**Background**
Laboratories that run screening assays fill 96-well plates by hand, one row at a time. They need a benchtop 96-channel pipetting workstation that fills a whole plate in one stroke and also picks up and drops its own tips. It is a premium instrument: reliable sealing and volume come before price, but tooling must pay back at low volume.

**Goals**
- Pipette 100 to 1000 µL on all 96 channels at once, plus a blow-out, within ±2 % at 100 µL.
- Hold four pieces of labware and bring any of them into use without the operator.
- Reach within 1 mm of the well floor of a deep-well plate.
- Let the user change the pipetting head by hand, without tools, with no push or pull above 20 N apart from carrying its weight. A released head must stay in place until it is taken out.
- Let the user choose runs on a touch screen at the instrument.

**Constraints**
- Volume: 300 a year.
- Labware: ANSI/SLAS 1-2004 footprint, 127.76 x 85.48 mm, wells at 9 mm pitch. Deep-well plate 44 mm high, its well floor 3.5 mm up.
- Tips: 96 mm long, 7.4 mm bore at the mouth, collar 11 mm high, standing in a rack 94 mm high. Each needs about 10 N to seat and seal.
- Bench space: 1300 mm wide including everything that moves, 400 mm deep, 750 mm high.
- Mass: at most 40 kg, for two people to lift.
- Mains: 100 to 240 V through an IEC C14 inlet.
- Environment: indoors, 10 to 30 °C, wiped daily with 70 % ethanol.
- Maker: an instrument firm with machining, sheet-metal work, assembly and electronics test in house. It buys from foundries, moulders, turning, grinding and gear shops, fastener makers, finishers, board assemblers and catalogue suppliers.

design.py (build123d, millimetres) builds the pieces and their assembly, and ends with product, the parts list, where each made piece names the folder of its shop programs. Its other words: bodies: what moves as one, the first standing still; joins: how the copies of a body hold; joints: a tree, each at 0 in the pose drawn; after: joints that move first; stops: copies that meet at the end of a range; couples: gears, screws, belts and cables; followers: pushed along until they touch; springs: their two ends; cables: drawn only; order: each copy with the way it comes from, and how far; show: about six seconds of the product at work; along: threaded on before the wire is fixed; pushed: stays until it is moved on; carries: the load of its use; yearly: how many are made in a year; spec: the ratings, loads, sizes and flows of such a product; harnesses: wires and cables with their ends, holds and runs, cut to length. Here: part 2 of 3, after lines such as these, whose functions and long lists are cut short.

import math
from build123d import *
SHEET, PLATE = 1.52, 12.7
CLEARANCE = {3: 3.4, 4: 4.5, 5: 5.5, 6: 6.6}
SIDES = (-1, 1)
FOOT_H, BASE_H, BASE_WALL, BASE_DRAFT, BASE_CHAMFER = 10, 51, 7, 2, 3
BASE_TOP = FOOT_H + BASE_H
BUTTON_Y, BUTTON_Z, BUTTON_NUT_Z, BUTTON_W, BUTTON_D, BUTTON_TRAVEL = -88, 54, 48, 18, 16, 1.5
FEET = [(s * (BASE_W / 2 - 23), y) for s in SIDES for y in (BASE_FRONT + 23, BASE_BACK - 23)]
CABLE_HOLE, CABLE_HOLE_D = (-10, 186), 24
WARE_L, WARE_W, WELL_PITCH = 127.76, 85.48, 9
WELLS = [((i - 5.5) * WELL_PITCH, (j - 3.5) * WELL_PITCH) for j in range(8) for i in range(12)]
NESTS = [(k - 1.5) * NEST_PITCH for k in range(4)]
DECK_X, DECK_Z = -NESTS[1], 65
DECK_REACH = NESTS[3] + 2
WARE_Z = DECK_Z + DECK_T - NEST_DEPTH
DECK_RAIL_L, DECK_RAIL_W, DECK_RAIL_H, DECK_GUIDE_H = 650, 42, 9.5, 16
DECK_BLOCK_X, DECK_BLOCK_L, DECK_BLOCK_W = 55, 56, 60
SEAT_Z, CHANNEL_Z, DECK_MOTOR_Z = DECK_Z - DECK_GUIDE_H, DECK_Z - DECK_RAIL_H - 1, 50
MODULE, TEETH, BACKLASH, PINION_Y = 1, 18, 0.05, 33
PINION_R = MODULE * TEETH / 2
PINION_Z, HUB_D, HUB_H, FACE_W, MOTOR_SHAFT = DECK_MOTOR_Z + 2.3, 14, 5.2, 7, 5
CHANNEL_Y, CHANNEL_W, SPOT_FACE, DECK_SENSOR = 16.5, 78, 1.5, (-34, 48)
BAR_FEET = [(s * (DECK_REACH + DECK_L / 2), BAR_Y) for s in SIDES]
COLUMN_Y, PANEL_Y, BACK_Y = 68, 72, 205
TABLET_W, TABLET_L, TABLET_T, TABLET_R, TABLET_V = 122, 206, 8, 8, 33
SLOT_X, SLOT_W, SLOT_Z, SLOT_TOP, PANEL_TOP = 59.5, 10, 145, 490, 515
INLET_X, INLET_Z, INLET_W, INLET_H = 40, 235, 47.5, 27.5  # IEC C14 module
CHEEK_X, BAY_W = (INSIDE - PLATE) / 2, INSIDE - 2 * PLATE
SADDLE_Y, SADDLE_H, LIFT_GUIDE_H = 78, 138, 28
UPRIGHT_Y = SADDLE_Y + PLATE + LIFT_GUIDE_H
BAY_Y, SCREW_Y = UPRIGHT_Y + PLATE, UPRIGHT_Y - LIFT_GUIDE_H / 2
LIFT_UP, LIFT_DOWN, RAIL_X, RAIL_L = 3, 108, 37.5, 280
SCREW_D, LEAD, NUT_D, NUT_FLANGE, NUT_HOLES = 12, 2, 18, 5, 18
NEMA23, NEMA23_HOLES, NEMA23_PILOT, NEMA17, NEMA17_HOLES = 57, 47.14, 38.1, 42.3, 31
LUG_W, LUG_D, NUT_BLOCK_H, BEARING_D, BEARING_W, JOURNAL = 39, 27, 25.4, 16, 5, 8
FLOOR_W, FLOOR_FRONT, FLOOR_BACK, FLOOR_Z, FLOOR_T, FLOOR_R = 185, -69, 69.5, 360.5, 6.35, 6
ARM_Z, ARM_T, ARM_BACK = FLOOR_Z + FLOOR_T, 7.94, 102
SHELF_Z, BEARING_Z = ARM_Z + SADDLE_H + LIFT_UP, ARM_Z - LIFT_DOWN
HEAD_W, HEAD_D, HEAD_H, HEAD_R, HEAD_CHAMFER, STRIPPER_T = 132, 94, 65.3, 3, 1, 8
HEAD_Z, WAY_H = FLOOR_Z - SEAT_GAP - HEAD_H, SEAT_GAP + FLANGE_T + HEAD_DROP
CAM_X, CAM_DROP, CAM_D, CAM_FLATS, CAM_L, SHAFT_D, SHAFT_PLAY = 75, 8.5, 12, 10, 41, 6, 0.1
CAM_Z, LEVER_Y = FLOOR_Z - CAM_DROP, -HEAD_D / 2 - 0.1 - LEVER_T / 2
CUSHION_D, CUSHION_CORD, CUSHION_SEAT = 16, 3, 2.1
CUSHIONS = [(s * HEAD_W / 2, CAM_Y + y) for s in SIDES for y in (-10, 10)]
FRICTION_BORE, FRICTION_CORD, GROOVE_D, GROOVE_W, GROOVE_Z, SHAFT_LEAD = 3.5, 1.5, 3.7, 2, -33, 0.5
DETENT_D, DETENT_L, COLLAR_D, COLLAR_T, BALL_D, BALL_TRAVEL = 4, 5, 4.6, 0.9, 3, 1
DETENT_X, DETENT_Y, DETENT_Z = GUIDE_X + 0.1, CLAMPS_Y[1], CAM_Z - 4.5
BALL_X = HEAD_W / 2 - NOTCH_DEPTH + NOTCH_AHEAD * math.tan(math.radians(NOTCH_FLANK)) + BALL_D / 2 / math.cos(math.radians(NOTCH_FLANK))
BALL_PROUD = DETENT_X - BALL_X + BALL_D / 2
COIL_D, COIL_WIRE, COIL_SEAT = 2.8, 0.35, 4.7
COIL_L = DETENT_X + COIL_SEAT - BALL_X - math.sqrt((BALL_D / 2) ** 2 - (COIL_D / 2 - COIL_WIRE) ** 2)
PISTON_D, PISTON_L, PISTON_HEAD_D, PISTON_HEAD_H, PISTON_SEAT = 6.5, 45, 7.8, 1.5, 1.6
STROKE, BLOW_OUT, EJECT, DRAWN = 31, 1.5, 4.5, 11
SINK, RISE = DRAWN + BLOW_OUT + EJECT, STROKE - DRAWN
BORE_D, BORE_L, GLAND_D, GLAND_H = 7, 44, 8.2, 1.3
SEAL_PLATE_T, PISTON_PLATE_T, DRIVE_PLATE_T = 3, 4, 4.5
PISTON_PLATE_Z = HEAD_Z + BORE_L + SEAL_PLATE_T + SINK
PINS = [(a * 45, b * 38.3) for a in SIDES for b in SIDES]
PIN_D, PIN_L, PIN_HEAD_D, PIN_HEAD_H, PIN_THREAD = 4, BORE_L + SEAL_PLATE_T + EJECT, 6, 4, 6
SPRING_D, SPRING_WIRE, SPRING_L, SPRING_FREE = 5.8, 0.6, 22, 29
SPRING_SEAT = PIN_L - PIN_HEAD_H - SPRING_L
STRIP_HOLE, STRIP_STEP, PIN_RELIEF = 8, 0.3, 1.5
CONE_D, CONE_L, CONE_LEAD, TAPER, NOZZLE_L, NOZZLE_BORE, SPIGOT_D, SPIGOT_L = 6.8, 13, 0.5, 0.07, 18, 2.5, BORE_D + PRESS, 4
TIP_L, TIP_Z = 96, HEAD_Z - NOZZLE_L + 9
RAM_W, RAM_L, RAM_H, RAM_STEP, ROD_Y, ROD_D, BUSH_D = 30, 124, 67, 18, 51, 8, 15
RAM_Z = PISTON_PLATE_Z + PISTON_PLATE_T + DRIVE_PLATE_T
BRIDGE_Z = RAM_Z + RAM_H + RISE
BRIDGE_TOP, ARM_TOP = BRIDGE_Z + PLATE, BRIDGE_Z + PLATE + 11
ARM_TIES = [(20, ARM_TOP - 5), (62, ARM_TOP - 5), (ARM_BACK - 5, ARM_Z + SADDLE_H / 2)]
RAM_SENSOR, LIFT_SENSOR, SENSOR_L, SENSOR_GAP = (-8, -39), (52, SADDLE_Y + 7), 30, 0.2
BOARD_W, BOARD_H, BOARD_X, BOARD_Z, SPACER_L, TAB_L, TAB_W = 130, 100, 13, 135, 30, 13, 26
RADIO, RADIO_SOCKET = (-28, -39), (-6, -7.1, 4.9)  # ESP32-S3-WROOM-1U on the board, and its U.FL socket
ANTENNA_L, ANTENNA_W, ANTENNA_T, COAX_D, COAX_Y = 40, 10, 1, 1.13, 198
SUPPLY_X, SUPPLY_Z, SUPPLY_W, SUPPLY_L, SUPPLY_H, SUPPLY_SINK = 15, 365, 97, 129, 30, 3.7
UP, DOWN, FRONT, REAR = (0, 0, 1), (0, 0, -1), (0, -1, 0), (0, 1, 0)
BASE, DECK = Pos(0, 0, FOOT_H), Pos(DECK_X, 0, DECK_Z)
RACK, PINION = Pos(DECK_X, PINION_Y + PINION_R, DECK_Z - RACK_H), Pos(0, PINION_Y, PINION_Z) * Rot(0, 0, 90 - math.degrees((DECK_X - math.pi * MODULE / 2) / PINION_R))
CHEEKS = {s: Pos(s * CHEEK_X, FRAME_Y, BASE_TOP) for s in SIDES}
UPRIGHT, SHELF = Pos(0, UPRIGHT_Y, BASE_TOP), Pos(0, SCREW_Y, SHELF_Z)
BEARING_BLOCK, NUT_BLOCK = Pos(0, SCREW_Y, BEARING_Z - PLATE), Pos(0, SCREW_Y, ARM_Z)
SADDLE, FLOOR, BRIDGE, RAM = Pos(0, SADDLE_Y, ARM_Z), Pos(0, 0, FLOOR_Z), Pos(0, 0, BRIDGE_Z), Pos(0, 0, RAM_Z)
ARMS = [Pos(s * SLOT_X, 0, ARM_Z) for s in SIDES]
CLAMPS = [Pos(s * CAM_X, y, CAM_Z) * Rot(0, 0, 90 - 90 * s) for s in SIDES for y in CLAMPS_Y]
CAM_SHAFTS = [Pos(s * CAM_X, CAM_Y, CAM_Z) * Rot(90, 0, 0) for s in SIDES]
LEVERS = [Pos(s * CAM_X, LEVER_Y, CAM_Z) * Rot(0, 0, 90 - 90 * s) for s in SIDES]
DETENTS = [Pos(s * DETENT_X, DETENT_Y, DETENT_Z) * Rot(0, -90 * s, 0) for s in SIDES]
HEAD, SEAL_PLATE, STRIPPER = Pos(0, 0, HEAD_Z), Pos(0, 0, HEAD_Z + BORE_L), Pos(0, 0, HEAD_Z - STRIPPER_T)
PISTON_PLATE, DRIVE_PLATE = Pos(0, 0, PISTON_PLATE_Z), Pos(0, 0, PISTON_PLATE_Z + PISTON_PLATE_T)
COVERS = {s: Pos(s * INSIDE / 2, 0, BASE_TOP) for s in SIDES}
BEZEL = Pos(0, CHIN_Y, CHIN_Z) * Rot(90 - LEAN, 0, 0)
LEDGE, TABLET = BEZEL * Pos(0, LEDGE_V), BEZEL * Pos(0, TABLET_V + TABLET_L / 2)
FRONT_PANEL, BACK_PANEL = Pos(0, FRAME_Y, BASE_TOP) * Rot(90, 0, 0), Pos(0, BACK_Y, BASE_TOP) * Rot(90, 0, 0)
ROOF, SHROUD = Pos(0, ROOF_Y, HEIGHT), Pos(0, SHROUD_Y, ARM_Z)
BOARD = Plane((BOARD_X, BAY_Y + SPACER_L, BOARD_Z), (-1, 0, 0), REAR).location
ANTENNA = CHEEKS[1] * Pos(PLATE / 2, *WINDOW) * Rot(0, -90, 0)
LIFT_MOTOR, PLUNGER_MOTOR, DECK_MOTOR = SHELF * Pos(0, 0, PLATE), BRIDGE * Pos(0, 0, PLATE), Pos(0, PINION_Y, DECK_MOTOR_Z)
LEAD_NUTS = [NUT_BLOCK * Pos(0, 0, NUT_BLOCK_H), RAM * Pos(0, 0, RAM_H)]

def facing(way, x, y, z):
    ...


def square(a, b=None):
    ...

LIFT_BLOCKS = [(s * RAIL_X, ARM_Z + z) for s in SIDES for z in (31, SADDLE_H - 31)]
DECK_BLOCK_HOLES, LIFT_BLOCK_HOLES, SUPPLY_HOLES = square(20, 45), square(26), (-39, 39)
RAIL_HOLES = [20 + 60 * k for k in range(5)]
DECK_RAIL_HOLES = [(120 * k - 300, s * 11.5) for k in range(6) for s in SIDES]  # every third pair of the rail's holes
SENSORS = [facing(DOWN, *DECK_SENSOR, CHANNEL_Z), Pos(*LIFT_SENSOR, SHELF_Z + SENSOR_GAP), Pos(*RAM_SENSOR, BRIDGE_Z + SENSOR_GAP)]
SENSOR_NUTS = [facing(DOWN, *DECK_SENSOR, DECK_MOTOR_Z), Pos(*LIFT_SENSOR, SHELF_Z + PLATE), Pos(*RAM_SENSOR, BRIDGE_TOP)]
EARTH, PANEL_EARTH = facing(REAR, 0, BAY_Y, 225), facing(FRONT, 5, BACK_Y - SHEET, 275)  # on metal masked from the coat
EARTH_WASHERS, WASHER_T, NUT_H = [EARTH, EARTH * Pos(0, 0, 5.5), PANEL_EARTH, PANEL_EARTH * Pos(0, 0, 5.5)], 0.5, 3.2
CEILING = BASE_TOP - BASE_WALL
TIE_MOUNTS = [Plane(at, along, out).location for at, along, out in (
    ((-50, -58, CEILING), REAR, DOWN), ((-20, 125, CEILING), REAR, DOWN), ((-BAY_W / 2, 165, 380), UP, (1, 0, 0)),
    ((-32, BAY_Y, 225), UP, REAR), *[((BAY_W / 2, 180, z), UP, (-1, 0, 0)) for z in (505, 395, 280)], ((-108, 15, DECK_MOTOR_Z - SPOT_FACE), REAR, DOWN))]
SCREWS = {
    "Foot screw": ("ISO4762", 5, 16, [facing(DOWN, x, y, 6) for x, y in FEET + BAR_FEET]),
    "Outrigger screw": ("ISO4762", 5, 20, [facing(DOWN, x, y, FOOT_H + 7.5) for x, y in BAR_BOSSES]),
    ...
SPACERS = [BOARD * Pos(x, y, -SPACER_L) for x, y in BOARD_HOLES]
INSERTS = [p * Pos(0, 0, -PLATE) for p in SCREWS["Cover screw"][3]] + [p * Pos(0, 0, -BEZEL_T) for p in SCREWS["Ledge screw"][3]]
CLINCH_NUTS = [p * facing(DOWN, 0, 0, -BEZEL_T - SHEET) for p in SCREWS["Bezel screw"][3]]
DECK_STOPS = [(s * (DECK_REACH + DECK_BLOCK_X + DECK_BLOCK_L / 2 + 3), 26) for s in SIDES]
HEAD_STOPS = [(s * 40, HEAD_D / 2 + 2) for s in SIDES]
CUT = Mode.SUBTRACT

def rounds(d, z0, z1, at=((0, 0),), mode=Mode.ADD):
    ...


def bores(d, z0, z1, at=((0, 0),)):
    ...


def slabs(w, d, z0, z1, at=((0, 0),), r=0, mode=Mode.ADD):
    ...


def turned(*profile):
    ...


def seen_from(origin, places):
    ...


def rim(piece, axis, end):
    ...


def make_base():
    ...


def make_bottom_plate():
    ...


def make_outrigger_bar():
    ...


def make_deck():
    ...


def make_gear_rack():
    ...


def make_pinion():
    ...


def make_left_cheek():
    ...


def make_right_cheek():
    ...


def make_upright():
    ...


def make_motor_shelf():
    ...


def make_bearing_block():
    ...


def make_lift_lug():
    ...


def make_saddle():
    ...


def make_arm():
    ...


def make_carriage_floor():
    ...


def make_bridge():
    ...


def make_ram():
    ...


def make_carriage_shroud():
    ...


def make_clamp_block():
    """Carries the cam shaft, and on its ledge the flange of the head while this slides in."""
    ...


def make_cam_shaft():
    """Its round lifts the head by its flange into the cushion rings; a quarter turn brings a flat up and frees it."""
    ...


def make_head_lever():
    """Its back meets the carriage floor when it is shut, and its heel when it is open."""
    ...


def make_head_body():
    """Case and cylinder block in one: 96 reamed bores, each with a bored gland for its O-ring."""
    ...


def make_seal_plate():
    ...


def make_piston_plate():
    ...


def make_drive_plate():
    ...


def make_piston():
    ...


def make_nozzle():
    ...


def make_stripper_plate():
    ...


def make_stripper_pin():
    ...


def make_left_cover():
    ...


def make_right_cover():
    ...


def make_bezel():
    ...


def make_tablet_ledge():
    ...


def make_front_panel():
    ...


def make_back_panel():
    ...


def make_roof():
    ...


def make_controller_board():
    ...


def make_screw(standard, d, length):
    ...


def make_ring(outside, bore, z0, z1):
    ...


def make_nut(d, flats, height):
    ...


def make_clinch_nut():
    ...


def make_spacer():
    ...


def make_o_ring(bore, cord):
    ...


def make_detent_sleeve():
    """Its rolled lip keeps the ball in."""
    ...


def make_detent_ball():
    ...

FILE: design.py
def make_grommet():
    r = CABLE_HOLE_D / 2
    with BuildPart() as grommet:
        turned((r - 2, -2), (r + 3, -2), (r + 3, 0), (r, 0), (r, BASE_WALL), (r + 3, BASE_WALL), (r + 3, BASE_WALL + 2), (r - 2, BASE_WALL + 2))
    return grommet.part


def make_foot():
    with BuildPart() as foot:
        turned((5, 0), (14, 0), (17, FOOT_H), (2.6, FOOT_H), (2.6, 6), (5, 6))
    return foot.part


def make_tie_mount():
    with BuildPart() as mount:
        slabs(19, 19, 0, 1.5)
        slabs(9, 5, 1.5, 5)
        slabs(5, 5, 1.5, 3.5, mode=CUT)
    return mount.part


def make_deck_rail():
    with BuildPart() as rail:
        slabs(DECK_RAIL_L, DECK_RAIL_W, -DECK_RAIL_H, 0)
        slabs(DECK_RAIL_L, 3, -7.5, -5, [(0, s * DECK_RAIL_W / 2) for s in SIDES], mode=CUT)
        bores(4.5, -5, 0, DECK_RAIL_HOLES)
        bores(8, -DECK_RAIL_H, -5, DECK_RAIL_HOLES)
    return rail.part


def make_deck_block():
    with BuildPart() as block:
        slabs(DECK_BLOCK_L, DECK_BLOCK_W, -DECK_GUIDE_H, -3.4)
        slabs(DECK_BLOCK_L, DECK_RAIL_W + 0.06, -DECK_RAIL_H - 0.03, 0, mode=CUT)
        slabs(DECK_BLOCK_L, 2.9, -7.47, -5.03, [(0, s * DECK_RAIL_W / 2) for s in SIDES])
        bores(4, -DECK_GUIDE_H, 5 - DECK_GUIDE_H, DECK_BLOCK_HOLES)
    return block.part


def make_lift_rail():
    holes = [facing(FRONT, 0, 0, z) for z in RAIL_HOLES]
    with BuildPart() as rail:
        slabs(15, 15, 0, RAIL_L, [(0, -7.5)])
        slabs(4, 4, 0, RAIL_L, [(s * 7.5, -9) for s in SIDES], mode=CUT)
        bores(4.5, 0, 15, holes)
        bores(7.5, 9.7, 15, holes)
    return rail.part


def make_lift_block():
    with BuildPart() as block:
        slabs(34, 24, -30.7, 30.7, [(0, 12 - LIFT_GUIDE_H)])
        slabs(15.06, 15.06, -30.7, 30.7, [(0, -7.5)], mode=CUT)
        slabs(3.9, 3.94, -30.7, 30.7, [(s * 7.5, -9) for s in SIDES])
        bores(4, -5.5, 0, [facing(FRONT, x, -LIFT_GUIDE_H, z) for x, z in LIFT_BLOCK_HOLES])
    return block.part


def make_screw_motor(length):
    with BuildPart() as motor:
        slabs(NEMA23, NEMA23, 0, length, r=4)
        slabs(22, 22, 5, length, square(NEMA23), 5, CUT)
        rounds(NEMA23_PILOT, -1.6, 0)
        bores(5.2, 0, 5, square(NEMA23_HOLES))
        bores(JOURNAL + 0.06, -1.6, 30)
    return motor.part


def make_lead_screw(length, journal=0):
    with BuildPart() as screw:
        rounds(JOURNAL, -length - journal, 29.9)
        rounds(SCREW_D, -length, -2)
    return screw.part


def make_lead_nut():
    with BuildPart() as nut:
        slabs(26, 26, 0, NUT_FLANGE, r=3)
        rounds(NUT_D, -20, 0)
        bores(SCREW_D, -20, NUT_FLANGE)
        bores(CLEARANCE[3], 0, NUT_FLANGE, square(NUT_HOLES))
    return nut.part


def make_deck_motor():
    with BuildPart() as motor:
        slabs(NEMA17, NEMA17, -34, 0, r=5)
        rounds(22, 0, 2)
        bores(3, -4.5, 0, square(NEMA17_HOLES))
        bores(MOTOR_SHAFT + 0.06, -20, 2)
    return motor.part


def make_deck_motor_shaft():
    with BuildPart() as shaft:
        rounds(MOTOR_SHAFT, -19.9, 14)
        slabs(1, MOTOR_SHAFT, 2.3, 14, [(MOTOR_SHAFT / 2, 0)], mode=CUT)
    return shaft.part


def make_button_body():
    with BuildPart() as body:
        slabs(BUTTON_W, BUTTON_W, 0, 1.5, r=3)
        rounds(BUTTON_D, -22, 0)
        bores(10.1, -8, 1.5)
    return body.part


def make_button_cap():
    with BuildPart() as cap:
        slabs(BUTTON_W - 2, BUTTON_W - 2, 1.5 + BUTTON_TRAVEL, 5.5, r=3)
        rounds(10, -6, 4)
    return cap.part


def make_supply():
    with BuildPart() as supply:
        slabs(SUPPLY_W, SUPPLY_H, -SUPPLY_L / 2, SUPPLY_L / 2, [(0, SUPPLY_H / 2)])
        bores(3, -13, 0, seen_from(Pos(SUPPLY_X, BAY_Y, SUPPLY_Z), SCREWS["Supply screw"][3]))
    return supply.part


def make_mains_inlet():
    with BuildPart() as inlet:
        slabs(INLET_W + 3, INLET_H + 3, 0, 2.5, r=2)
        slabs(INLET_W - 0.2, INLET_H - 0.2, -24, 0)
        slabs(10, INLET_H + 1, -SHEET - 2, -SHEET)
        slabs(24.5, 16.5, -15, 2.5, [(-8, 3)], 3, CUT)
        slabs(2, 4, -15, -1, [(-15, 1), (-1, 1), (-8, 5)])
        slabs(10, 16, 2.5, 6, [(15, 0)], 1)
    return inlet.part


def make_antenna():  # on the plastic cover, in the window of the cheek
    with BuildPart() as antenna:
        slabs(ANTENNA_L, ANTENNA_W, 0, ANTENNA_T, r=1)
    return antenna.part


def make_tablet():
    with BuildPart() as tablet:
        slabs(TABLET_W, TABLET_L, 0, TABLET_T, r=TABLET_R)
        fillet(rim(tablet, Axis.Z, -1), 1.5)
        add(make_display(), mode=CUT)
        bores(3, TABLET_T - 0.3, TABLET_T, [(20, TABLET_L / 2 - 7)])
    return tablet.part


def make_display():
    with BuildPart() as display:
        slabs(110, 180, TABLET_T - 1, TABLET_T, [(0, -1)])
    return display.part


def make_tip():
    with BuildPart() as tip:
        turned((3.7, 0), (3.7 - 13 * TAPER / 2, -13), (2.7, -70), (0.4, -TIP_L), (0.7, -TIP_L), (3.2, -70), (3.85, -11), (4.3, -11), (4.3, 0))
    return tip.part


def make_tip_rack():
    with BuildPart() as rack:
        slabs(WARE_L, WARE_W, 0, 2.41, r=3)
        slabs(124.5, 82.3, 2.41, 78, r=3)
        slabs(122.5, 80.5, 78, 85, r=3)
        slabs(114, 77, 85, 94, r=3)
        slabs(111, 75, 0, 92, r=2, mode=CUT)
        slabs(121.5, 79.3, 0, 76, r=2, mode=CUT)
        bores(7.9, 92, 94, WELLS)  # tip hole 1000
    return rack.part


def make_reservoir():
    with BuildPart() as reservoir:
        slabs(WARE_L, WARE_W, 0, 2.41, r=3)
        slabs(124, 82, 2.41, 35, r=3)
        slabs(121.6, 79.6, 2, 35, r=2, mode=CUT)
        slabs(1, 3, 2, 35, [(18 * k - 45, s * 39) for k in range(6) for s in SIDES])
        slabs(3, 1, 2, 35, [(s * 60, 18 * k - 27) for k in range(4) for s in SIDES])
    return reservoir.part


def make_microplate():
    with BuildPart() as plate:
        slabs(WARE_L, WARE_W, 0, 2.41, r=3)
        slabs(123.5, 81.5, 2.41, 14.35, r=2)
        slabs(120, 78, 0, 2, r=2, mode=CUT)
        bores(6.8, 3.5, 14.35, WELLS)
    return plate.part


def make_deep_well_plate():
    with BuildPart() as plate:
        slabs(WARE_L, WARE_W, 0, 2.41, r=3)
        slabs(124, 82, 2.41, 44, r=4)
        slabs(120, 78, 0, 2, r=2, mode=CUT)
        slabs(8.2, 8.2, 3.5, 44, WELLS, mode=CUT)
    return plate.part


def copies(piece, places):
    return [place * piece for place in places]


def screws(name):
    return copies(make_screw(*SCREWS[name][:3]), SCREWS[name][3])


def field(z, at=WELLS):
    return [Pos(x, y, z) for x, y in at]


LIFT_SCREW_L, PLUNGER_SCREW_L = SHELF_Z + PLATE - BEARING_Z, 67

if __name__ == "__main__":
    assembly = Compound(children=[
        BASE * make_base(),  # Base-1
        BASE * make_bottom_plate(),  # Bottom plate-1
        BASE * make_outrigger_bar(),  # Outrigger bar-1
        *copies(make_foot(), field(0, FEET + BAR_FEET)),  # Foot
        Pos(0, BUTTON_Y, BUTTON_Z) * make_button_body(),  # Start switch-1
        Pos(0, BUTTON_Y, BUTTON_Z) * make_button_cap(),  # Start button-1
        facing(DOWN, 0, BUTTON_Y, BUTTON_NUT_Z) * make_nut(BUTTON_D, 19, 3),  # Switch nut-1
        DECK_MOTOR * make_deck_motor(),  # Deck motor-1
        PINION * Pos(0, 0, DECK_MOTOR_Z - PINION_Z) * make_deck_motor_shaft(),  # Deck motor shaft-1
        PINION * make_pinion(),  # Pinion-1
        *copies(make_screw("ISO4026", 3, 5), [PINION * facing((1, 0, 0), 7, 0, HUB_H / 2)] + [p * Pos(0, 0, 7.5) for p in LEVERS]),  # Set screw
        DECK * make_deck(),  # Deck-1
        DECK * make_deck_rail(),  # Deck rail-1
        *copies(make_deck_block(), [Pos(s * DECK_BLOCK_X, 0, DECK_Z) for s in SIDES]),  # Deck block
        RACK * make_gear_rack(),  # Gear rack-1
        *copies(make_ring(6, 0, 0, 16), [DECK * p for p in field(-8, DECK_STOPS)]),  # Deck stop
        CHEEKS[-1] * make_left_cheek(),  # Left cheek-1
        CHEEKS[1] * make_right_cheek(),  # Right cheek-1
        UPRIGHT * make_upright(),  # Upright-1
        SHELF * make_motor_shelf(),  # Motor shelf-1
        BEARING_BLOCK * make_bearing_block(),  # Bearing block-1
        Pos(0, SCREW_Y, BEARING_Z - 1 - BEARING_W) * make_ring(BEARING_D, 10.7, 0, BEARING_W),  # Bearing outer ring-1
        Pos(0, SCREW_Y, BEARING_Z - 1 - BEARING_W) * make_ring(10.6, JOURNAL, 0, BEARING_W),  # Bearing inner ring-1
        *copies(make_lift_rail(), [Pos(s * RAIL_X, UPRIGHT_Y, SHELF_Z - RAIL_L) for s in SIDES]),  # Lift rail
        *copies(make_lift_block(), [Pos(x, UPRIGHT_Y, z) for x, z in LIFT_BLOCKS]),  # Lift block
        LIFT_MOTOR * make_screw_motor(76),  # Lift motor-1
        LIFT_MOTOR * make_lead_screw(LIFT_SCREW_L, 8),  # Lift lead screw-1
        *copies(make_lead_nut(), LEAD_NUTS),  # Lead nut
        NUT_BLOCK * make_lift_lug(),  # Lift lug-1
        SADDLE * make_saddle(),  # Saddle-1
        *copies(make_arm(), ARMS),  # Arm
        FLOOR * make_carriage_floor(),  # Carriage floor-1
        SHROUD * make_carriage_shroud(),  # Carriage shroud-1
        BRIDGE * make_bridge(),  # Bridge-1
        *copies(make_ring(ROD_D, 0, 0, 110), [Pos(0, s * ROD_Y, FLOOR_Z + 0.5) for s in SIDES]),  # Guide rod
        RAM * make_ram(),  # Ram-1
        *copies(make_ring(BUSH_D, ROD_D + 0.04, 0, 45), [RAM * Pos(0, s * ROD_Y, RAM_STEP + 2) for s in SIDES]),  # Ball bushing
        PLUNGER_MOTOR * make_screw_motor(56),  # Plunger motor-1
        PLUNGER_MOTOR * make_lead_screw(PLUNGER_SCREW_L),  # Plunger lead screw-1
        *copies(make_clamp_block(), CLAMPS),  # Clamp block
        *copies(make_detent_sleeve(), DETENTS),  # Detent sleeve
        *copies(make_ring(COIL_D, COIL_D - 2 * COIL_WIRE, 0, COIL_L), [p * Pos(0, 0, -COIL_SEAT) for p in DETENTS]),  # Detent spring
        *copies(make_detent_ball(), [Pos(s * BALL_X, DETENT_Y, DETENT_Z) for s in SIDES]),  # Detent ball
        *copies(make_cam_shaft(), CAM_SHAFTS),  # Cam shaft
        *copies(make_o_ring(FRICTION_BORE, FRICTION_CORD), [shaft * Pos(0, 0, GROOVE_Z) for shaft in CAM_SHAFTS]),  # Friction ring
        *copies(make_head_lever(), LEVERS),  # Head lever
        *copies(make_o_ring(CUSHION_D - 2 * CUSHION_CORD, CUSHION_CORD), field(FLOOR_Z + CUSHION_SEAT - CUSHION_CORD / 2, CUSHIONS)),  # Cushion ring
        *copies(make_ring(4, 0, 0, 12), field(FLOOR_Z - 6, HEAD_STOPS)),  # Head stop
        HEAD * make_head_body(),  # Head body-1
        *copies(make_nozzle(), field(HEAD_Z)),  # Nozzle
        *copies(make_o_ring(PISTON_D, 1), field(HEAD_Z + BORE_L - GLAND_H / 2)),  # O-ring
        SEAL_PLATE * make_seal_plate(),  # Seal plate-1
        *copies(make_piston(), field(PISTON_PLATE_Z + PISTON_PLATE_T - PISTON_SEAT)),  # Piston
        PISTON_PLATE * make_piston_plate(),  # Piston plate-1
        DRIVE_PLATE * make_drive_plate(),  # Drive plate-1
        STRIPPER * make_stripper_plate(),  # Stripper plate-1
        *copies(make_stripper_pin(), field(HEAD_Z, PINS)),  # Stripper pin
        *copies(make_ring(SPRING_D, SPRING_D - 2 * SPRING_WIRE, 0, SPRING_L), field(HEAD_Z + SPRING_SEAT, PINS)),  # Stripper spring
        FRONT_PANEL * make_front_panel(),  # Front panel-1
        BACK_PANEL * make_back_panel(),  # Back panel-1
        ROOF * make_roof(),  # Roof-1
        *copies(make_clinch_nut(), CLINCH_NUTS),  # Clinch nut
        COVERS[-1] * make_left_cover(),  # Left cover-1
        COVERS[1] * make_right_cover(),  # Right cover-1
        *copies(make_ring(5, 4, -6, 0), INSERTS),  # Insert
        BEZEL * make_bezel(),  # Bezel-1
        LEDGE * make_tablet_ledge(),  # Tablet ledge-1
        TABLET * make_tablet(),  # Tablet-1
        TABLET * make_display(),  # Tablet display-1
        BOARD * make_controller_board(),  # Controller board-1
        ANTENNA * make_antenna(),  # Antenna-1
        *copies(make_spacer(), SPACERS),  # Spacer
        Pos(SUPPLY_X, BAY_Y, SUPPLY_Z) * make_supply(),  # Power supply-1
        Pos(INLET_X, BACK_Y, INLET_Z) * Rot(-90, 0, 180) * make_mains_inlet(),  # Mains inlet-1
        *screws("Earth stud"),  # Earth stud
        PANEL_EARTH * Pos(0, 0, -SHEET) * make_ring(4, 0, 0, 12),  # Panel stud-1
        *copies(make_ring(8, 4.3, 0, WASHER_T), EARTH_WASHERS),  # Toothed washer
        *copies(make_nut(4, 7, NUT_H), [washer * Pos(0, 0, WASHER_T) for washer in EARTH_WASHERS]),  # Earth nut
        *copies(make_ring(8, 0, 0, SENSOR_L), SENSORS),  # Home sensor
        *copies(make_nut(8, 13, 4), SENSOR_NUTS),  # Sensor nut
        Pos(*CABLE_HOLE, CEILING) * make_grommet(),  # Grommet-1
        *copies(make_tie_mount(), TIE_MOUNTS),  # Tie mount
        *copies(make_tip(), field(TIP_Z)),  # Tip
        Pos(DECK_X + NESTS[0], 0, WARE_Z) * make_tip_rack(),  # Tip rack-1
        Pos(DECK_X + NESTS[1], 0, WARE_Z) * make_reservoir(),  # Reservoir-1
        Pos(DECK_X + NESTS[2], 0, WARE_Z) * make_microplate(),  # Microplate-1
        Pos(DECK_X + NESTS[3], 0, WARE_Z) * make_deep_well_plate(),  # Deep well plate-1
        *screws("Foot screw"),  # Foot screw
        *screws("Outrigger screw"),  # Outrigger screw
        *screws("Deck motor screw"),  # Deck motor screw
        *screws("Deck block screw"),  # Deck block screw
        *screws("Deck rail screw"),  # Deck rail screw
        *screws("Rack screw"),  # Rack screw
        *screws("Frame screw"),  # Frame screw
        *screws("Cheek screw"),  # Cheek screw
        *screws("Lift rail screw"),  # Lift rail screw
        *screws("Bearing block screw"),  # Bearing block screw
        *screws("Shelf screw"),  # Shelf screw
        *screws("Motor screw"),  # Motor screw
        *screws("Flange screw"),  # Flange screw
        *screws("Saddle screw"),  # Saddle screw
        *screws("Lug screw"),  # Lug screw
        *screws("Arm screw"),  # Arm screw
        *screws("Bridge screw"),  # Bridge screw
        *screws("Floor screw"),  # Floor screw
        *screws("Clamp screw"),  # Clamp screw
        *screws("Seal plate screw"),  # Seal plate screw
        *screws("Drive plate screw"),  # Drive plate screw
        *screws("Shroud screw"),  # Shroud screw
        *screws("Front panel screw"),  # Front panel screw
        *screws("Back panel screw"),  # Back panel screw
        *screws("Roof screw"),  # Roof screw
        *screws("Bezel screw"),  # Bezel screw
        *screws("Ledge screw"),  # Ledge screw
        *screws("Cover screw"),  # Cover screw
        *screws("Supply screw"),  # Supply screw
        *screws("Board screw"),  # Board screw
    ])


def each(name, first, last=None):
    return [f"{name}-{k}" for k in (range(first, last + 1) if last else range(1, first + 1))]


def every(*names):
    return [copy for name in names for copy in each(name, len(SCREWS[name][3]))]


def made(material, finish, *names, **more):
    return {name: {"folder": name.lower().replace(" ", "_"), "material": material, "finish": finish, **more} for name in names}


def bought(what, finish, *names, **more):
    return {name: {"bought": what, "finish": finish, **more} for name in names}


def thread(male, d, pitch, z0, z1, x=0, y=0):
    return {"male": male, "d": d, "pitch": pitch, "from": [x, y, z0], "to": [x, y, z1]}


def put(what, way, travel, **more):
    return {"put": [what] if isinstance(what, str) else what, "from": list(way), "travel": travel, **more}


def drive(name, first=1, last=None, beyond=6):
    """Steps that put these screws in along their own axes."""
    _, _, length, places = SCREWS[name]
    ways = {}
    for k in range(first, (last or len(places)) + 1):
        ways.setdefault(tuple(round(v, 6) + 0 for v in places[k - 1].z_axis.direction), []).append(f"{name}-{k}")
    return [put(names, way, length + beyond) for way, names in ways.items()]


def earth_nut(k, way):
    return [put(f"Toothed washer-{k}", way, 20), put(f"Earth nut-{k}", way, 20)]


def joint(name, kind, on, moves, at, axis, span, **more):
    return {"name": name, "type": kind, "on": on, "moves": moves, "at": list(at), "axis": list(axis), "range": list(span), **more}


def end(on, by, at, out, row=(1, 0, 0), pitch=1.7):
    return {"on": on, "by": by, "at": list(at), "out": list(out), "row": list(row), "pitch": pitch}


def socket(ref):
    return {"board": "Controller board-1", "ref": ref, "keyed": "labelled, and cut to reach only its own socket"}


def tied(k, bundle=4.3):
    mount = TIE_MOUNTS[k - 1]
    return {"tie": f"Tie mount-{k}", "at": list((mount * Pos(0, 0, 5 + bundle / 2)).position), "along": list(mount.x_axis.direction)}


def axis_ends(n, motor, sensor):
    tail = SENSORS[sensor - 1] * Pos(0, 0, SENSOR_L)
    return {"motor": motor, "sensor": end(f"Home sensor-{sensor}", "lead", tail.position, tail.z_axis.direction, pitch=1.1), "drive": socket(f"J{n}1"), "home": socket(f"J{n}2")}


def axis_wires(axis, amps):
    coils = zip(("B2", "B1", "A1", "A2"), ("blue", "red", "black", "green"))
    sensor = zip(("+24V", f"{axis}_SW", "GND"), ("brown", "black", "blue"))
    return [*[[f"{axis}_{coil}", f"drive.{k}", f"motor.{k}", f"AWG22 flex {colour}", amps] for k, (coil, colour) in enumerate(coils, 1)],
            *[[net, f"home.{k}", f"sensor.{k}", f"AWG26 flex {colour}", 0.01] for k, (net, colour) in enumerate(sensor, 1)]]


TERMINAL_Y, TERMINAL_Z = BAY_Y + 18, SUPPLY_Z - SUPPLY_L / 2
LEFT, RIGHT = (-1, 0, 0), (1, 0, 0)
OUTWARD, UPHILL = tuple(BEZEL.z_axis.direction), tuple(BEZEL.y_axis.direction)
INWARD = tuple(-v for v in OUTWARD)
FEED, RACK_FEED = LEAD / 360, math.radians(PINION_R)
DECK_RANGE = (-DECK_REACH - DECK_X, DECK_REACH - DECK_X)
TIPS = each("Tip", 96)
WARE = ("Tip rack", "Reservoir", "Microplate", "Deep well plate")
ALUMINIUM = "aluminium 6061-T6"
DECK_UNIT = "stepper motor NEMA 17 x 34 with D-shaft 5 x 14, 1 A, 0.28 N m, 5 W"
LIFT_UNIT = "stepper motor NEMA 23 x 76 with lead screw Tr12x2, 2 A, 1.8 N m, 12 W"
PLUNGER_UNIT = "stepper motor NEMA 23 x 56 with lead screw Tr12x2, 1.5 A, 1.1 N m, 9 W"
DETENT_UNIT = "press-in spring ball plunger GN 614-4-NI, stainless, its spring 3.5 N/mm, free length 3.85 mm"

product = {
    "name": "Benchtop 96-channel pipetting workstation",
    "yearly": 300,
    "pieces": {
        **made("aluminium A356", "#8b8f93 paint", "Base", threads=[thread(False, 8, 1, DECK_MOTOR_Z - FOOT_H, CHANNEL_Z - FOOT_H, *DECK_SENSOR)]),
        **made(ALUMINIUM, "aluminium", "Deck", "Outrigger bar", "Left cheek", "Right cheek", "Upright", "Motor shelf", "Bearing block", "Lift lug", "Saddle", "Arm", "Bridge", "Ram", "Clamp block",
               "Head body", "Seal plate", "Piston plate", "Drive plate"),
        **made(ALUMINIUM, "aluminium", "Stripper plate", threads=[thread(False, 3, 0.5, 0, STRIPPER_T - PIN_RELIEF, *at) for at in PINS]),
        **made("stainless steel 304", "stainless steel", "Stripper pin", threads=[thread(True, 3, 0.5, -1, -PIN_THREAD)]),
        **made(ALUMINIUM, "#0f7fc0 anodised aluminium", "Carriage floor"),
        **made(ALUMINIUM, "black anodised aluminium", "Head lever"),
        **made("aluminium 5052-H32", "aluminium", "Bottom plate", "Front panel", "Carriage shroud"),
        **made("aluminium 5052-H32", "white paint", "Back panel", "Roof"),
        **made("ABS V0", "white paint", "Left cover", "Right cover", "Bezel", "Tablet ledge"),
        **made("stainless steel 303", "stainless steel", "Nozzle", "Cam shaft", "Gear rack"),
        **made("stainless steel 304", "stainless steel", "Piston", "Stripper spring"),
        **made("brass C360", "brass", "Pinion"),
        **made("FR4", "green", "Controller board"),
        **{name: {"bought": f"{standard} M{d}x{length}"} for name, (standard, d, length, _) in SCREWS.items()},
        **{name: {"bought": standard} for name, standard in (
            ("Set screw", "ISO4026 M3x5"), ("Deck stop", "ISO2338 6x16"), ("Head stop", "ISO2338 4x12"), ("Insert", "INSERT M4x6"),
            ("Clinch nut", "CLINCH M3"), ("Panel stud", "STUD M4x12"), ("Earth nut", "ISO4032 M4"), ("Sensor nut", "ISO4035 M8x1"),
            ("Bearing outer ring", "BEARING 688"), ("Bearing inner ring", "BEARING 688"))},
        **bought("ORING 6.5x1", "black rubber", "O-ring", material="rubber FKM"),
        **bought("ORING 10x3", "black rubber", "Cushion ring", material="rubber NBR"),
        **bought(f"ORING {FRICTION_BORE}x{FRICTION_CORD}", "black rubber", "Friction ring", material="rubber NBR"),
        **bought(DETENT_UNIT, "stainless steel", "Detent sleeve", "Detent spring", "Detent ball"),
        **bought("rubber grommet 20 x 24 x 7", "black rubber", "Grommet", material="rubber"),
        **bought("toothed lock washer DIN 6798 A 4.3", "zinc steel", "Toothed washer", material="spring steel"),
        **bought("rubber foot 34 x 10 with steel washer", "black rubber", "Foot", material="rubber"),
        **bought("illuminated push button switch 16 mm, 24 V, 3 N", "black plastic", "Start switch", material="PC", threads=[thread(True, BUTTON_D, 1, 0, -22)]),
        **bought("illuminated push button switch 16 mm, 24 V, 3 N", "#3f9be0 plastic", "Start button", material="PC"),
        **bought("panel nut M16x1", "brass", "Switch nut", threads=[thread(False, BUTTON_D, 1, 0, 3)]),
        **bought(DECK_UNIT, "blackened steel", "Deck motor", grams=220, threads=[thread(False, 3, 0.5, 0, -4.5, *at) for at in square(NEMA17_HOLES)]),
        **bought(DECK_UNIT, "steel", "Deck motor shaft"),
        **bought(LIFT_UNIT, "blackened steel", "Lift motor", grams=1050),
        **bought(LIFT_UNIT, "steel", "Lift lead screw", threads=[thread(True, SCREW_D, LEAD, -2, -LIFT_SCREW_L)]),
        **bought(PLUNGER_UNIT, "blackened steel", "Plunger motor", grams=700),
        **bought(PLUNGER_UNIT, "steel", "Plunger lead screw", threads=[thread(True, SCREW_D, LEAD, -2, -PLUNGER_SCREW_L)]),
        **bought("flanged lead nut Tr12x2", "bronze", "Lead nut", material="bronze", threads=[thread(False, SCREW_D, LEAD, NUT_FLANGE, -20)]),
        **bought("linear guide MGW15, rail 650", "steel", "Deck rail"),
        **bought("linear guide MGW15, rail 650", "steel", "Deck block", threads=[thread(False, 4, 0.7, -DECK_GUIDE_H, 5 - DECK_GUIDE_H, *at) for at in DECK_BLOCK_HOLES]),
        **bought("linear guide HGH15, rail 280", "steel", "Lift rail"),
        **bought("linear guide HGH15, rail 280", "steel", "Lift block", threads=[
            {"male": False, "d": 4, "pitch": 0.7, "from": [x, -LIFT_GUIDE_H, z], "to": [x, 5.5 - LIFT_GUIDE_H, z]} for x, z in LIFT_BLOCK_HOLES]),
        **bought("hardened ground shaft 8 x 110", "steel", "Guide rod", material="hardened shaft steel"),
        **bought("linear ball bearing LM8LUU", "steel", "Ball bushing", material="steel", grams=31),
        **bought("inductive proximity sensor M8x1 x 30, flush, range 2 mm, 24 V NPN", "steel", "Home sensor", grams=15, threads=[thread(True, 8, 1, 0, SENSOR_L)]),
        **bought("hex spacer M3 x 30, male-female", "brass", "Spacer", material="brass", threads=[thread(True, 3, 0.5, 0, -6), thread(False, 3, 0.5, SPACER_L, SPACER_L - 8)]),
        **bought("self-adhesive cable tie mount 19 x 19", "white plastic", "Tie mount", material="PA6"),
        **bought("enclosed power supply 100-240 V to 24 V 100 W", "zinc steel", "Power supply", grams=340, threads=[
            {"male": False, "d": 3, "pitch": 0.5, "from": [0, 0, z], "to": [0, 4, z]} for z in SUPPLY_HOLES]),
        **bought("snap-in IEC C14 mains inlet with fuse 2 A and two-pole switch, 250 V", "black plastic", "Mains inlet", material="PA6 V0", grams=35),
        **bought("self-adhesive antenna 2.4 GHz 40 x 10 with 1.13 coax lead and U.FL plug", "black plastic", "Antenna", material="FR4", grams=1),
        **bought("tablet 8 inch with battery and radio", "black plastic", "Tablet", grams=260),
        **bought("tablet 8 inch with battery and radio", "#eef2fa plastic", "Tablet display", grams=60),
        **bought("pipette tip 1000 µL", "clear", "Tip", material="PP medical"),
        **bought("tip rack 96 x 1000 µL", "#dcdcdc plastic", "Tip rack", material="PP medical", prop=True),
        **bought("reagent reservoir 300 mL", "clear", "Reservoir", material="PP medical", prop=True),
        **bought("microplate 96 wells", "clear", "Microplate", material="PS medical", prop=True),
        **bought("deep well plate 96 x 2 mL", "#d8dadd plastic", "Deep well plate", material="PP medical", prop=True),
    },
    "bodies": {
        "frame": ["Base-1"],
        "button": ["Start button-1"],
        "pinion": ["Pinion-1", "Deck motor shaft-1", "Set screw-1"],
        "deck": ["Deck-1", "Deck rail-1", "Gear rack-1", *each("Deck stop", 2), *every("Deck rail screw", "Rack screw")],
        "lift screw": ["Lift lead screw-1", "Bearing inner ring-1"],
        "carriage": ["Saddle-1", "Lift lug-1", "Lead nut-1", "Carriage floor-1", "Carriage shroud-1", "Bridge-1", "Plunger motor-1", "Home sensor-3", "Sensor nut-3",
                     *each("Lift block", 4), *each("Arm", 2), *each("Guide rod", 2), *each("Clamp block", 4), *each("Cushion ring", 4), *each("Head stop", 2),
                     *each("Detent sleeve", 2), *each("Detent spring", 2), *each("Flange screw", 4), *each("Motor screw", 5, 8),
                     *every("Saddle screw", "Lug screw", "Arm screw", "Bridge screw", "Floor screw", "Clamp screw", "Shroud screw")],
        "plunger screw": ["Plunger lead screw-1"],
        "ram": ["Ram-1", "Lead nut-2", *each("Ball bushing", 2), *each("Flange screw", 5, 8)],
        "left lever": ["Head lever-1", "Cam shaft-1", "Friction ring-1", "Set screw-2"],
        "right lever": ["Head lever-2", "Cam shaft-2", "Friction ring-2", "Set screw-3"],
        "left detent": ["Detent ball-1"],
        "right detent": ["Detent ball-2"],
        "head": ["Head body-1", "Seal plate-1", *each("Nozzle", 96), *each("O-ring", 96), *each("Stripper spring", 4), *every("Seal plate screw")],
        "pistons": ["Piston plate-1", "Drive plate-1", *each("Piston", 96), *every("Drive plate screw")],
        "stripper": ["Stripper plate-1", *each("Stripper pin", 4)],
        **{tip.lower(): [tip] for tip in TIPS},
        "tablet": ["Tablet-1", "Tablet display-1"],
        **{name.lower(): [f"{name}-1"] for name in WARE},
    },
    "joins": [  # set screws, stripper pins and the screws of all that moves also have thread locker
        *[[nozzle, "Head body-1", "press"] for nozzle in each("Nozzle", 96)],  # with anaerobic sealant
        *[[f"{pin}-{k}", seat, "press"] for k in (1, 2) for pin, seat in (
            ("Deck stop", "Deck-1"), ("Head stop", "Carriage floor-1"), ("Guide rod", "Carriage floor-1"), ("Clinch nut", "Roof-1"))],
        *[[f"Detent sleeve-{k}", f"Clamp block-{2 * k}", "press"] for k in (1, 2)],
        *[[ring, "Carriage floor-1", "glue"] for ring in each("Cushion ring", 4)],
        *[[insert, seat, "press"] for insert, seat in zip(each("Insert", 10), 4 * ["Left cover-1"] + 4 * ["Right cover-1"] + 2 * ["Tablet ledge-1"])],  # set in hot
        *[[mount, seat, "glue"] for mount, seat in zip(each("Tie mount", 8), ("Base-1", "Base-1", "Left cheek-1", "Upright-1", *3 * ["Right cheek-1"], "Base-1"))],
        *[[bushing, "Ram-1", "glue"] for bushing in each("Ball bushing", 2)],  # retaining compound
        ["Bearing inner ring-1", "Lift lead screw-1", "press"],  # a push fit, as the motor's bearings take the thrust
        ["Bearing outer ring-1", "Bearing block-1", "press"], ["Panel stud-1", "Back panel-1", "press"], ["Mains inlet-1", "Back panel-1", "snap"],
        ["Antenna-1", "Right cover-1", "glue"],
    ],

    "joints": [
        joint("start", "slide", "frame", "button", (0, BUTTON_Y, BUTTON_Z), UP, (-BUTTON_TRAVEL, 0)),
        joint("deck motor", "hinge", "frame", "pinion", (0, PINION_Y, PINION_Z), DOWN, [v / RACK_FEED for v in DECK_RANGE]),
        joint("deck", "slide", "frame", "deck", (0, 0, DECK_Z), RIGHT, DECK_RANGE),
        joint("lift motor", "hinge", "frame", "lift screw", (0, SCREW_Y, SHELF_Z), DOWN, (-LIFT_DOWN / FEED, LIFT_UP / FEED)),
        joint("lift", "slide", "frame", "carriage", (0, UPRIGHT_Y, ARM_Z), UP, (-LIFT_DOWN, LIFT_UP)),
        joint("plunger motor", "hinge", "carriage", "plunger screw", (0, 0, BRIDGE_Z), DOWN, (-SINK / FEED, RISE / FEED)),
        joint("plunger", "slide", "carriage", "ram", (0, 0, RAM_Z), UP, (-SINK, RISE)),
        *[joint(name, "hinge", "carriage", name, (s * CAM_X, LEVER_Y, CAM_Z), (0, -s, 0), (0, 90), holds_by=[f"Friction ring-{k}", f"Clamp block-{2 * k}"])
          for k, s, name in ((1, -1, "left lever"), (2, 1, "right lever"))],
        # Freed by the cams, the head is let down by HEAD_DROP and slides on the ledges of the clamp blocks, clear of the cushion rings
        joint("head", "slide", "carriage", "head", (0, 0, FLOOR_Z), FRONT, (0, 120), comes_out=True, after={"plunger motor": (EJECT - SINK) / FEED, "left lever": 90, "right lever": 90}),
        *[joint(name, "slide", "carriage", name, (s * BALL_X, DETENT_Y, DETENT_Z), (s, 0, 0), (BALL_PROUD - BALL_TRAVEL, BALL_PROUD))
          for s, name in ((-1, "left detent"), (1, "right detent"))],
        joint("pistons", "slide", "head", "pistons", (0, 0, PISTON_PLATE_Z), UP, (-SINK, RISE)),
        joint("stripper", "slide", "head", "stripper", (0, 0, HEAD_Z), UP, (-EJECT, 0)),
        *[joint(tip.lower(), "slide", "head", tip.lower(), (*at, TIP_Z), UP, (-10, 0), comes_out=True, holds_by=[tip, nozzle]) for tip, nozzle, at in zip(TIPS, each("Nozzle", 96), WELLS)],
        joint("tablet", "slide", "frame", "tablet", TABLET.position, UPHILL, (0, 20), loose=True),
        *[joint(name.lower(), "slide", "deck", name.lower(), (DECK_X + x, 0, WARE_Z), UP, (0, 12), comes_out=True, lifts_off=True) for name, x in zip(WARE, NESTS)],
    ],
    "stops": [{"joint": name, "at": at, "between": [a, b]} for name, at, a, b in (
        ("start", -BUTTON_TRAVEL, "Start button-1", "Start switch-1"),
        ("deck", DECK_RANGE[0], "Deck stop-2", "Deck block-2"), ("deck", DECK_RANGE[1], "Deck stop-1", "Deck block-1"),
        ("lift", -LIFT_DOWN, "Lift lug-1", "Bearing block-1"), ("lift", LIFT_UP, "Saddle-1", "Motor shelf-1"),
        ("plunger", RISE, "Ram-1", "Bridge-1"), ("pistons", -SINK, "Piston plate-1", "Seal plate-1"), ("stripper", 0, "Stripper plate-1", "Head body-1"),
        ("left lever", 0, "Head lever-1", "Carriage floor-1"), ("left lever", 90, "Head lever-1", "Carriage floor-1"),
        ("right lever", 0, "Head lever-2", "Carriage floor-1"), ("right lever", 90, "Head lever-2", "Carriage floor-1"), ("head", 0, "Head body-1", "Head stop-1"))],
    "couples": [
        {"follows": "deck", "drive": "deck motor", "ratio": RACK_FEED, "between": ["Gear rack-1", "Pinion-1"]},
        {"follows": "lift", "drive": "lift motor", "ratio": FEED, "between": ["Lead nut-1", "Lift lead screw-1"]},
        {"follows": "plunger", "drive": "plunger motor", "ratio": FEED, "between": ["Lead nut-2", "Plunger lead screw-1"]},
    ],
    "followers": [
        {"joint": "pistons", "between": ["Drive plate-1", "Ram-1"], "pushed": True},
        {"joint": "left detent", "between": ["Detent ball-1", "Head body-1"], "toward": -1},
        {"joint": "right detent", "between": ["Detent ball-2", "Head body-1"], "toward": -1},
        {"joint": "stripper", "between": ["Stripper pin-1", "Piston plate-1"], "toward": 1},
        *[{"joint": tip.lower(), "between": [tip, "Stripper plate-1"], "toward": 1} for tip in TIPS],  # nothing returns a tip: pushed off its cone, it falls
    ],
    "springs": [{"copy": f"Stripper spring-{k}", "from": ["head", [x, y, HEAD_Z + SPRING_SEAT]], "to": ["stripper", [x, y, HEAD_Z + SPRING_SEAT + SPRING_L]]}
                for k, (x, y) in enumerate(PINS, 1)]
               + [{"copy": f"Detent spring-{k}", "from": ["carriage", [s * (DETENT_X + COIL_SEAT), DETENT_Y, DETENT_Z]], "to": [name, [s * (DETENT_X + COIL_SEAT - COIL_L), DETENT_Y, DETENT_Z]]}
                  for k, s, name in ((1, -1, "left detent"), (2, 1, "right detent"))],
    "order": [
        {"put": ["Base-1"]}, put("Grommet-1", UP, 20),
        {"group": "deck drive", "steps": [{"put": ["Deck motor-1", "Deck motor shaft-1"]}, put("Pinion-1", UP, 20), put("Set screw-1", tuple(PINION.x_axis.direction), 10)]},
        put("Home sensor-1", DOWN, 50), put("Sensor nut-1", DOWN, 50), put("@deck drive", DOWN, 60), *drive("Deck motor screw"),
        put(["Start switch-1", "Start button-1"], UP, 35), put("Switch nut-1", DOWN, 45), put(["Tie mount-1", "Tie mount-2", "Tie mount-8"], DOWN, 50),
        {"group": "deck", "steps": [
            {"put": ["Deck rail-1", *each("Deck block", 2)]}, put("Deck-1", UP, 20), *drive("Deck rail screw"),
            put("Gear rack-1", DOWN, 20), *drive("Rack screw"), put(each("Deck stop", 2), DOWN, 20)]},
        put("@deck", UP, 30), *drive("Deck block screw"),
        {"group": "lift drive", "steps": [
            {"put": ["Motor shelf-1"]}, put(["Lift motor-1", "Lift lead screw-1"], UP, 340), *drive("Motor screw", 1, 4), put("Home sensor-2", UP, 20), put("Sensor nut-2", UP, 25),
            put("Lead nut-1", DOWN, 220), put("Lift lug-1", DOWN, 220), *drive("Flange screw", 1, 4)]},
        {"group": "tower", "steps": [
            {"put": ["Upright-1"]}, put("Power supply-1", REAR, 20), *drive("Supply screw"), *drive("Earth stud"), *earth_nut(1, REAR), put(each("Spacer", 4), REAR, 20),
            put("Bearing block-1", FRONT, 20), *drive("Bearing block screw"), put(["Bearing outer ring-1", "Bearing inner ring-1"], UP, 20),
            put(each("Lift rail", 2), FRONT, 20), *drive("Lift rail screw"), put(["Lift block-1", "Lift block-3"], UP, 150), put(["Lift block-2", "Lift block-4"], UP, 80),
            put("@lift drive", UP, 340), *drive("Shelf screw"), put("Saddle-1", FRONT, 30), *drive("Saddle screw"), *drive("Lug screw"),
            put("Arm-1", LEFT, 20), put("Arm-2", RIGHT, 20), *drive("Arm screw"), put("Left cheek-1", LEFT, 20), put("Right cheek-1", RIGHT, 20), *drive("Cheek screw"),
            put("Front panel-1", FRONT, 150), *drive("Front panel screw"),
            put("Tie mount-3", RIGHT, 10), put("Tie mount-4", REAR, 10), put(each("Tie mount", 5, 7), LEFT, 10)]},
        put("@tower", UP, 30), *drive("Frame screw"),
        {"put": ["Controller board-1"], "path": [[0, 4, 0], [-16, 0, 0], [0, 60, 0]]}, *drive("Board screw"), *earth_nut(2, REAR),
        *[{"group": f"{side} rear block", "steps": [{"put": [f"Clamp block-{2 * k}"]}, put([f"Detent sleeve-{k}", f"Detent spring-{k}", f"Detent ball-{k}"], way, 10)]}
          for k, side, way in ((1, "left", RIGHT), (2, "right", LEFT))],
        *[{"group": f"{side} clamp", "steps": [
            {"put": [f"Cam shaft-{k}"]}, put(f"Friction ring-{k}", REAR, 10), put(f"Clamp block-{2 * k - 1}", FRONT, 45), put(f"@{side} rear block", REAR, 25),
            put(f"Head lever-{k}", FRONT, 12), put(f"Set screw-{k + 1}", UP, 10)]} for k, side in ((1, "left"), (2, "right"))],
        {"group": "pistons", "steps": [{"put": ["Piston plate-1"]}, put(each("Piston", 96), UP, 60), put("Drive plate-1", UP, 10), *drive("Drive plate screw")]},
        {"group": "head", "steps": [
            {"put": ["Head body-1"]}, put(each("Nozzle", 96), DOWN, 10), put(each("O-ring", 96), UP, 25), put("Seal plate-1", UP, 25), *drive("Seal plate screw"),
            put(each("Stripper spring", 4), UP, 50), put("Stripper plate-1", DOWN, 25), put(each("Stripper pin", 4), UP, 80), put("@pistons", UP, 65)]},
        {"group": "ram", "steps": [{"put": ["Ram-1"]}, put(each("Ball bushing", 2), UP, 55), put("Lead nut-2", UP, 30), *drive("Flange screw", 5, 8)]},
        {"group": "floor", "steps": [
            {"put": ["Carriage floor-1"]}, put(each("Head stop", 2), DOWN, 15), put(each("Cushion ring", 4), DOWN, 10), put("@head", DOWN, 30),
            put("@left clamp", LEFT, 70), put("@right clamp", RIGHT, 70), *drive("Clamp screw"), put("@ram", REAR, 90), put(each("Guide rod", 2), UP, 80)]},
        put("@floor", FRONT, 150), *drive("Floor screw", beyond=90), put("Bridge-1", UP, 30), *drive("Bridge screw"),
        put("Home sensor-3", UP, 20), put("Sensor nut-3", UP, 25),
        put(["Plunger motor-1", "Plunger lead screw-1"], UP, 80), *drive("Motor screw", 5, 8), put("Carriage shroud-1", UP, 200), *drive("Shroud screw"),
        *[{"group": name.lower(), "steps": [{"put": [f"{name}-1"]}, put(inserts, way, 10)]} for name, inserts, way in (
            ("Left cover", each("Insert", 4), RIGHT), ("Right cover", each("Insert", 5, 8), LEFT), ("Tablet ledge", each("Insert", 9, 10), INWARD))],
        {"group": "hood", "steps": [
            {"put": ["Roof-1"]}, put(each("Clinch nut", 2), INWARD, 10), put("Bezel-1", OUTWARD, 10), *drive("Bezel screw"), put("@tablet ledge", OUTWARD, 10), *drive("Ledge screw")]},
        put("@hood", FRONT, 280), *drive("Roof screw"), put("@left cover", LEFT, 30), put("@right cover", RIGHT, 30), *drive("Cover screw"), put("Antenna-1", LEFT, 20),
        {"group": "back", "steps": [{"put": ["Back panel-1"]}, put("Panel stud-1", REAR, 20), put("Mains inlet-1", REAR, 30), *earth_nut(3, FRONT), *earth_nut(4, FRONT)]},
        # The panel's earth lugs go under its outer nut just before it is shut
        put("@back", REAR, 45), *drive("Back panel screw"), put("Outrigger bar-1", DOWN, 30), *drive("Outrigger screw"),
        put("Bottom plate-1", DOWN, 20), put(each("Foot", 6), DOWN, 20), *drive("Foot screw"),
        put(["Tablet-1", "Tablet display-1"], UPHILL, 20), put([f"{name}-1" for name in WARE], UP, 12), put(each("Tip", 96), DOWN, 12),
    ],
    "harnesses": [
        {"name": "Base", "after": "Board screw-1",
         "ends": {**axis_ends(3, end("Deck motor-1", "lead", (0, PINION_Y + NEMA17 / 2, 24), REAR), 1), "start": socket("J2"),
                  "button": end("Start switch-1", "solder", (0, BUTTON_Y, BUTTON_Z - 22), DOWN, REAR, 3)},
         "holds": {"front": tied(1, 2.4), "side": tied(8, 2.4), "rear": tied(2, 5), "up": {"at": [CABLE_HOLE[0], CABLE_HOLE[1] + 2, BASE_TOP - 5], "along": list(UP)}},
         "runs": [["button", 90, [-30, -88, 20], "front", 125, [-80, -30, 34], "side", 155, "rear"], ["motor", 85, "rear"], ["sensor", 95, [-32, 70, 18], "rear"],
                  {"via": ["rear", 70, "up"], "cover": "braid"}, ["up", 48, "drive"], ["up", 55, "home"], ["up", 55, "start"]],
         "wires": axis_wires("DECK", 1) + [[net, f"start.{pin}", f"button.{k}", f"AWG26 {colour}", 0.02] for k, (net, pin, colour) in enumerate(
             (("START", 1, "white"), ("GND", 2, "black"), ("+24V", 4, "red"), ("GND", 5, "black")), 1)]},
        {"name": "Lift", "after": "Board screw-1", "ends": axis_ends(1, end("Lift motor-1", "lead", (0, SCREW_Y + NEMA23 / 2, SHELF_Z + 60), REAR), 2),
         "holds": {"top": tied(5), "middle": tied(6), "low": tied(7)},
         "runs": [["motor", 130, "top"], ["sensor", 150, [62, 130, SHELF_Z + 55], "top"], {"via": ["top", 112, "middle", 117, "low"], "cover": "braid"},
                  ["low", 125, [72, 186, 210], "drive"], ["low", 120, [74, 186, 210], "home"]],
         "wires": axis_wires("LIFT", 2)},
        {"name": "Carriage", "after": "Motor screw-5",
         "ends": axis_ends(2, end("Plunger motor-1", "lead", (-NEMA23 / 2, -8, BRIDGE_TOP + 20), LEFT, REAR), 3),
         "holds": {**{f"arm {k}": {"tie": "Arm-1", "at": [-SLOT_X, y, ARM_TOP + 2.5], "along": list(REAR)} for k, (y, _) in enumerate(ARM_TIES[:2], 1)},
                   "arm 3": {"tie": "Arm-1", "at": [-SLOT_X, ARM_BACK + 2.5, ARM_TIES[2][1]], "along": list(DOWN)}, "cheek": tied(3), "upright": tied(4)},
         "runs": [["motor", 52, "arm 1"], ["sensor", 115, [-40, -36, ARM_TOP + 20], "arm 1"],
                  {"via": ["arm 1", 43, "arm 2", 76, "arm 3", 175, [-66, 135, 336], "cheek"], "cover": "braid"},
                  {"via": ["cheek", 225, [-58, 158, 405], [-42, 145, 350], "upright"], "cover": "braid"},
                  ["upright", 90, [-32, 185, 200], "drive"], ["upright", 95, [-18, 185, 200], "home"]],
         "wires": axis_wires("PLUNGER", 1.5)},
        {"name": "Antenna", "after": "Antenna-1",
         "ends": {"radio": {**end("Controller board-1", "U.FL", (BOARD * Pos(*RADIO) * Pos(*RADIO_SOCKET)).position, REAR), "exit": list(UP)},
                  "antenna": end("Antenna-1", "lead", (ANTENNA * Pos(-ANTENNA_L / 2, 0, ANTENNA_T)).position, DOWN)},
         "holds": {f"tape {k}": {"by": "tape", "on": "Right cheek-1", "at": [(BAY_W - COAX_D) / 2, COAX_Y, 160 + 110 * k], "along": list(UP)} for k in range(4)},
         "runs": [["radio", 105, "tape 0", 111, "tape 1", 111, "tape 2", 111, "tape 3", 115, [77, 160, 522], "antenna"]],
         "cables": [{"kind": "coax 1.13", "d": COAX_D, "from": "radio", "to": "antenna"}]},
        {"name": "24 V", "after": "Board screw-1", "ends": {"supply": end("Power supply-1", "ferrule", (-10, TERMINAL_Y, TERMINAL_Z), DOWN, pitch=9.5), "board": socket("J1")},
         "runs": [{"via": ["supply", 145, [5, 190, 205], "board"], "cover": "twisted"}],
         "wires": [["VIN", "supply.1", "board.1", "AWG18 red", 4], ["GND", "supply.2", "board.2", "AWG18 black", 4]]},
        {"name": "Mains", "after": "Board screw-1",
         "ends": {"inlet": end("Mains inlet-1", "spade 4.8", (INLET_X + 8, BACK_Y - 24, INLET_Z), FRONT, pitch=10),
                  "supply": end("Power supply-1", "ferrule", (50, TERMINAL_Y, TERMINAL_Z), DOWN, pitch=9.5)},
         "runs": [{"via": ["inlet", 95, "supply"], "cover": "sleeve"}],
         "wires": [["L", "inlet.1", "supply.1", "0.75 mm2 brown", 1], ["N", "inlet.2", "supply.2", "0.75 mm2 blue", 1]]},
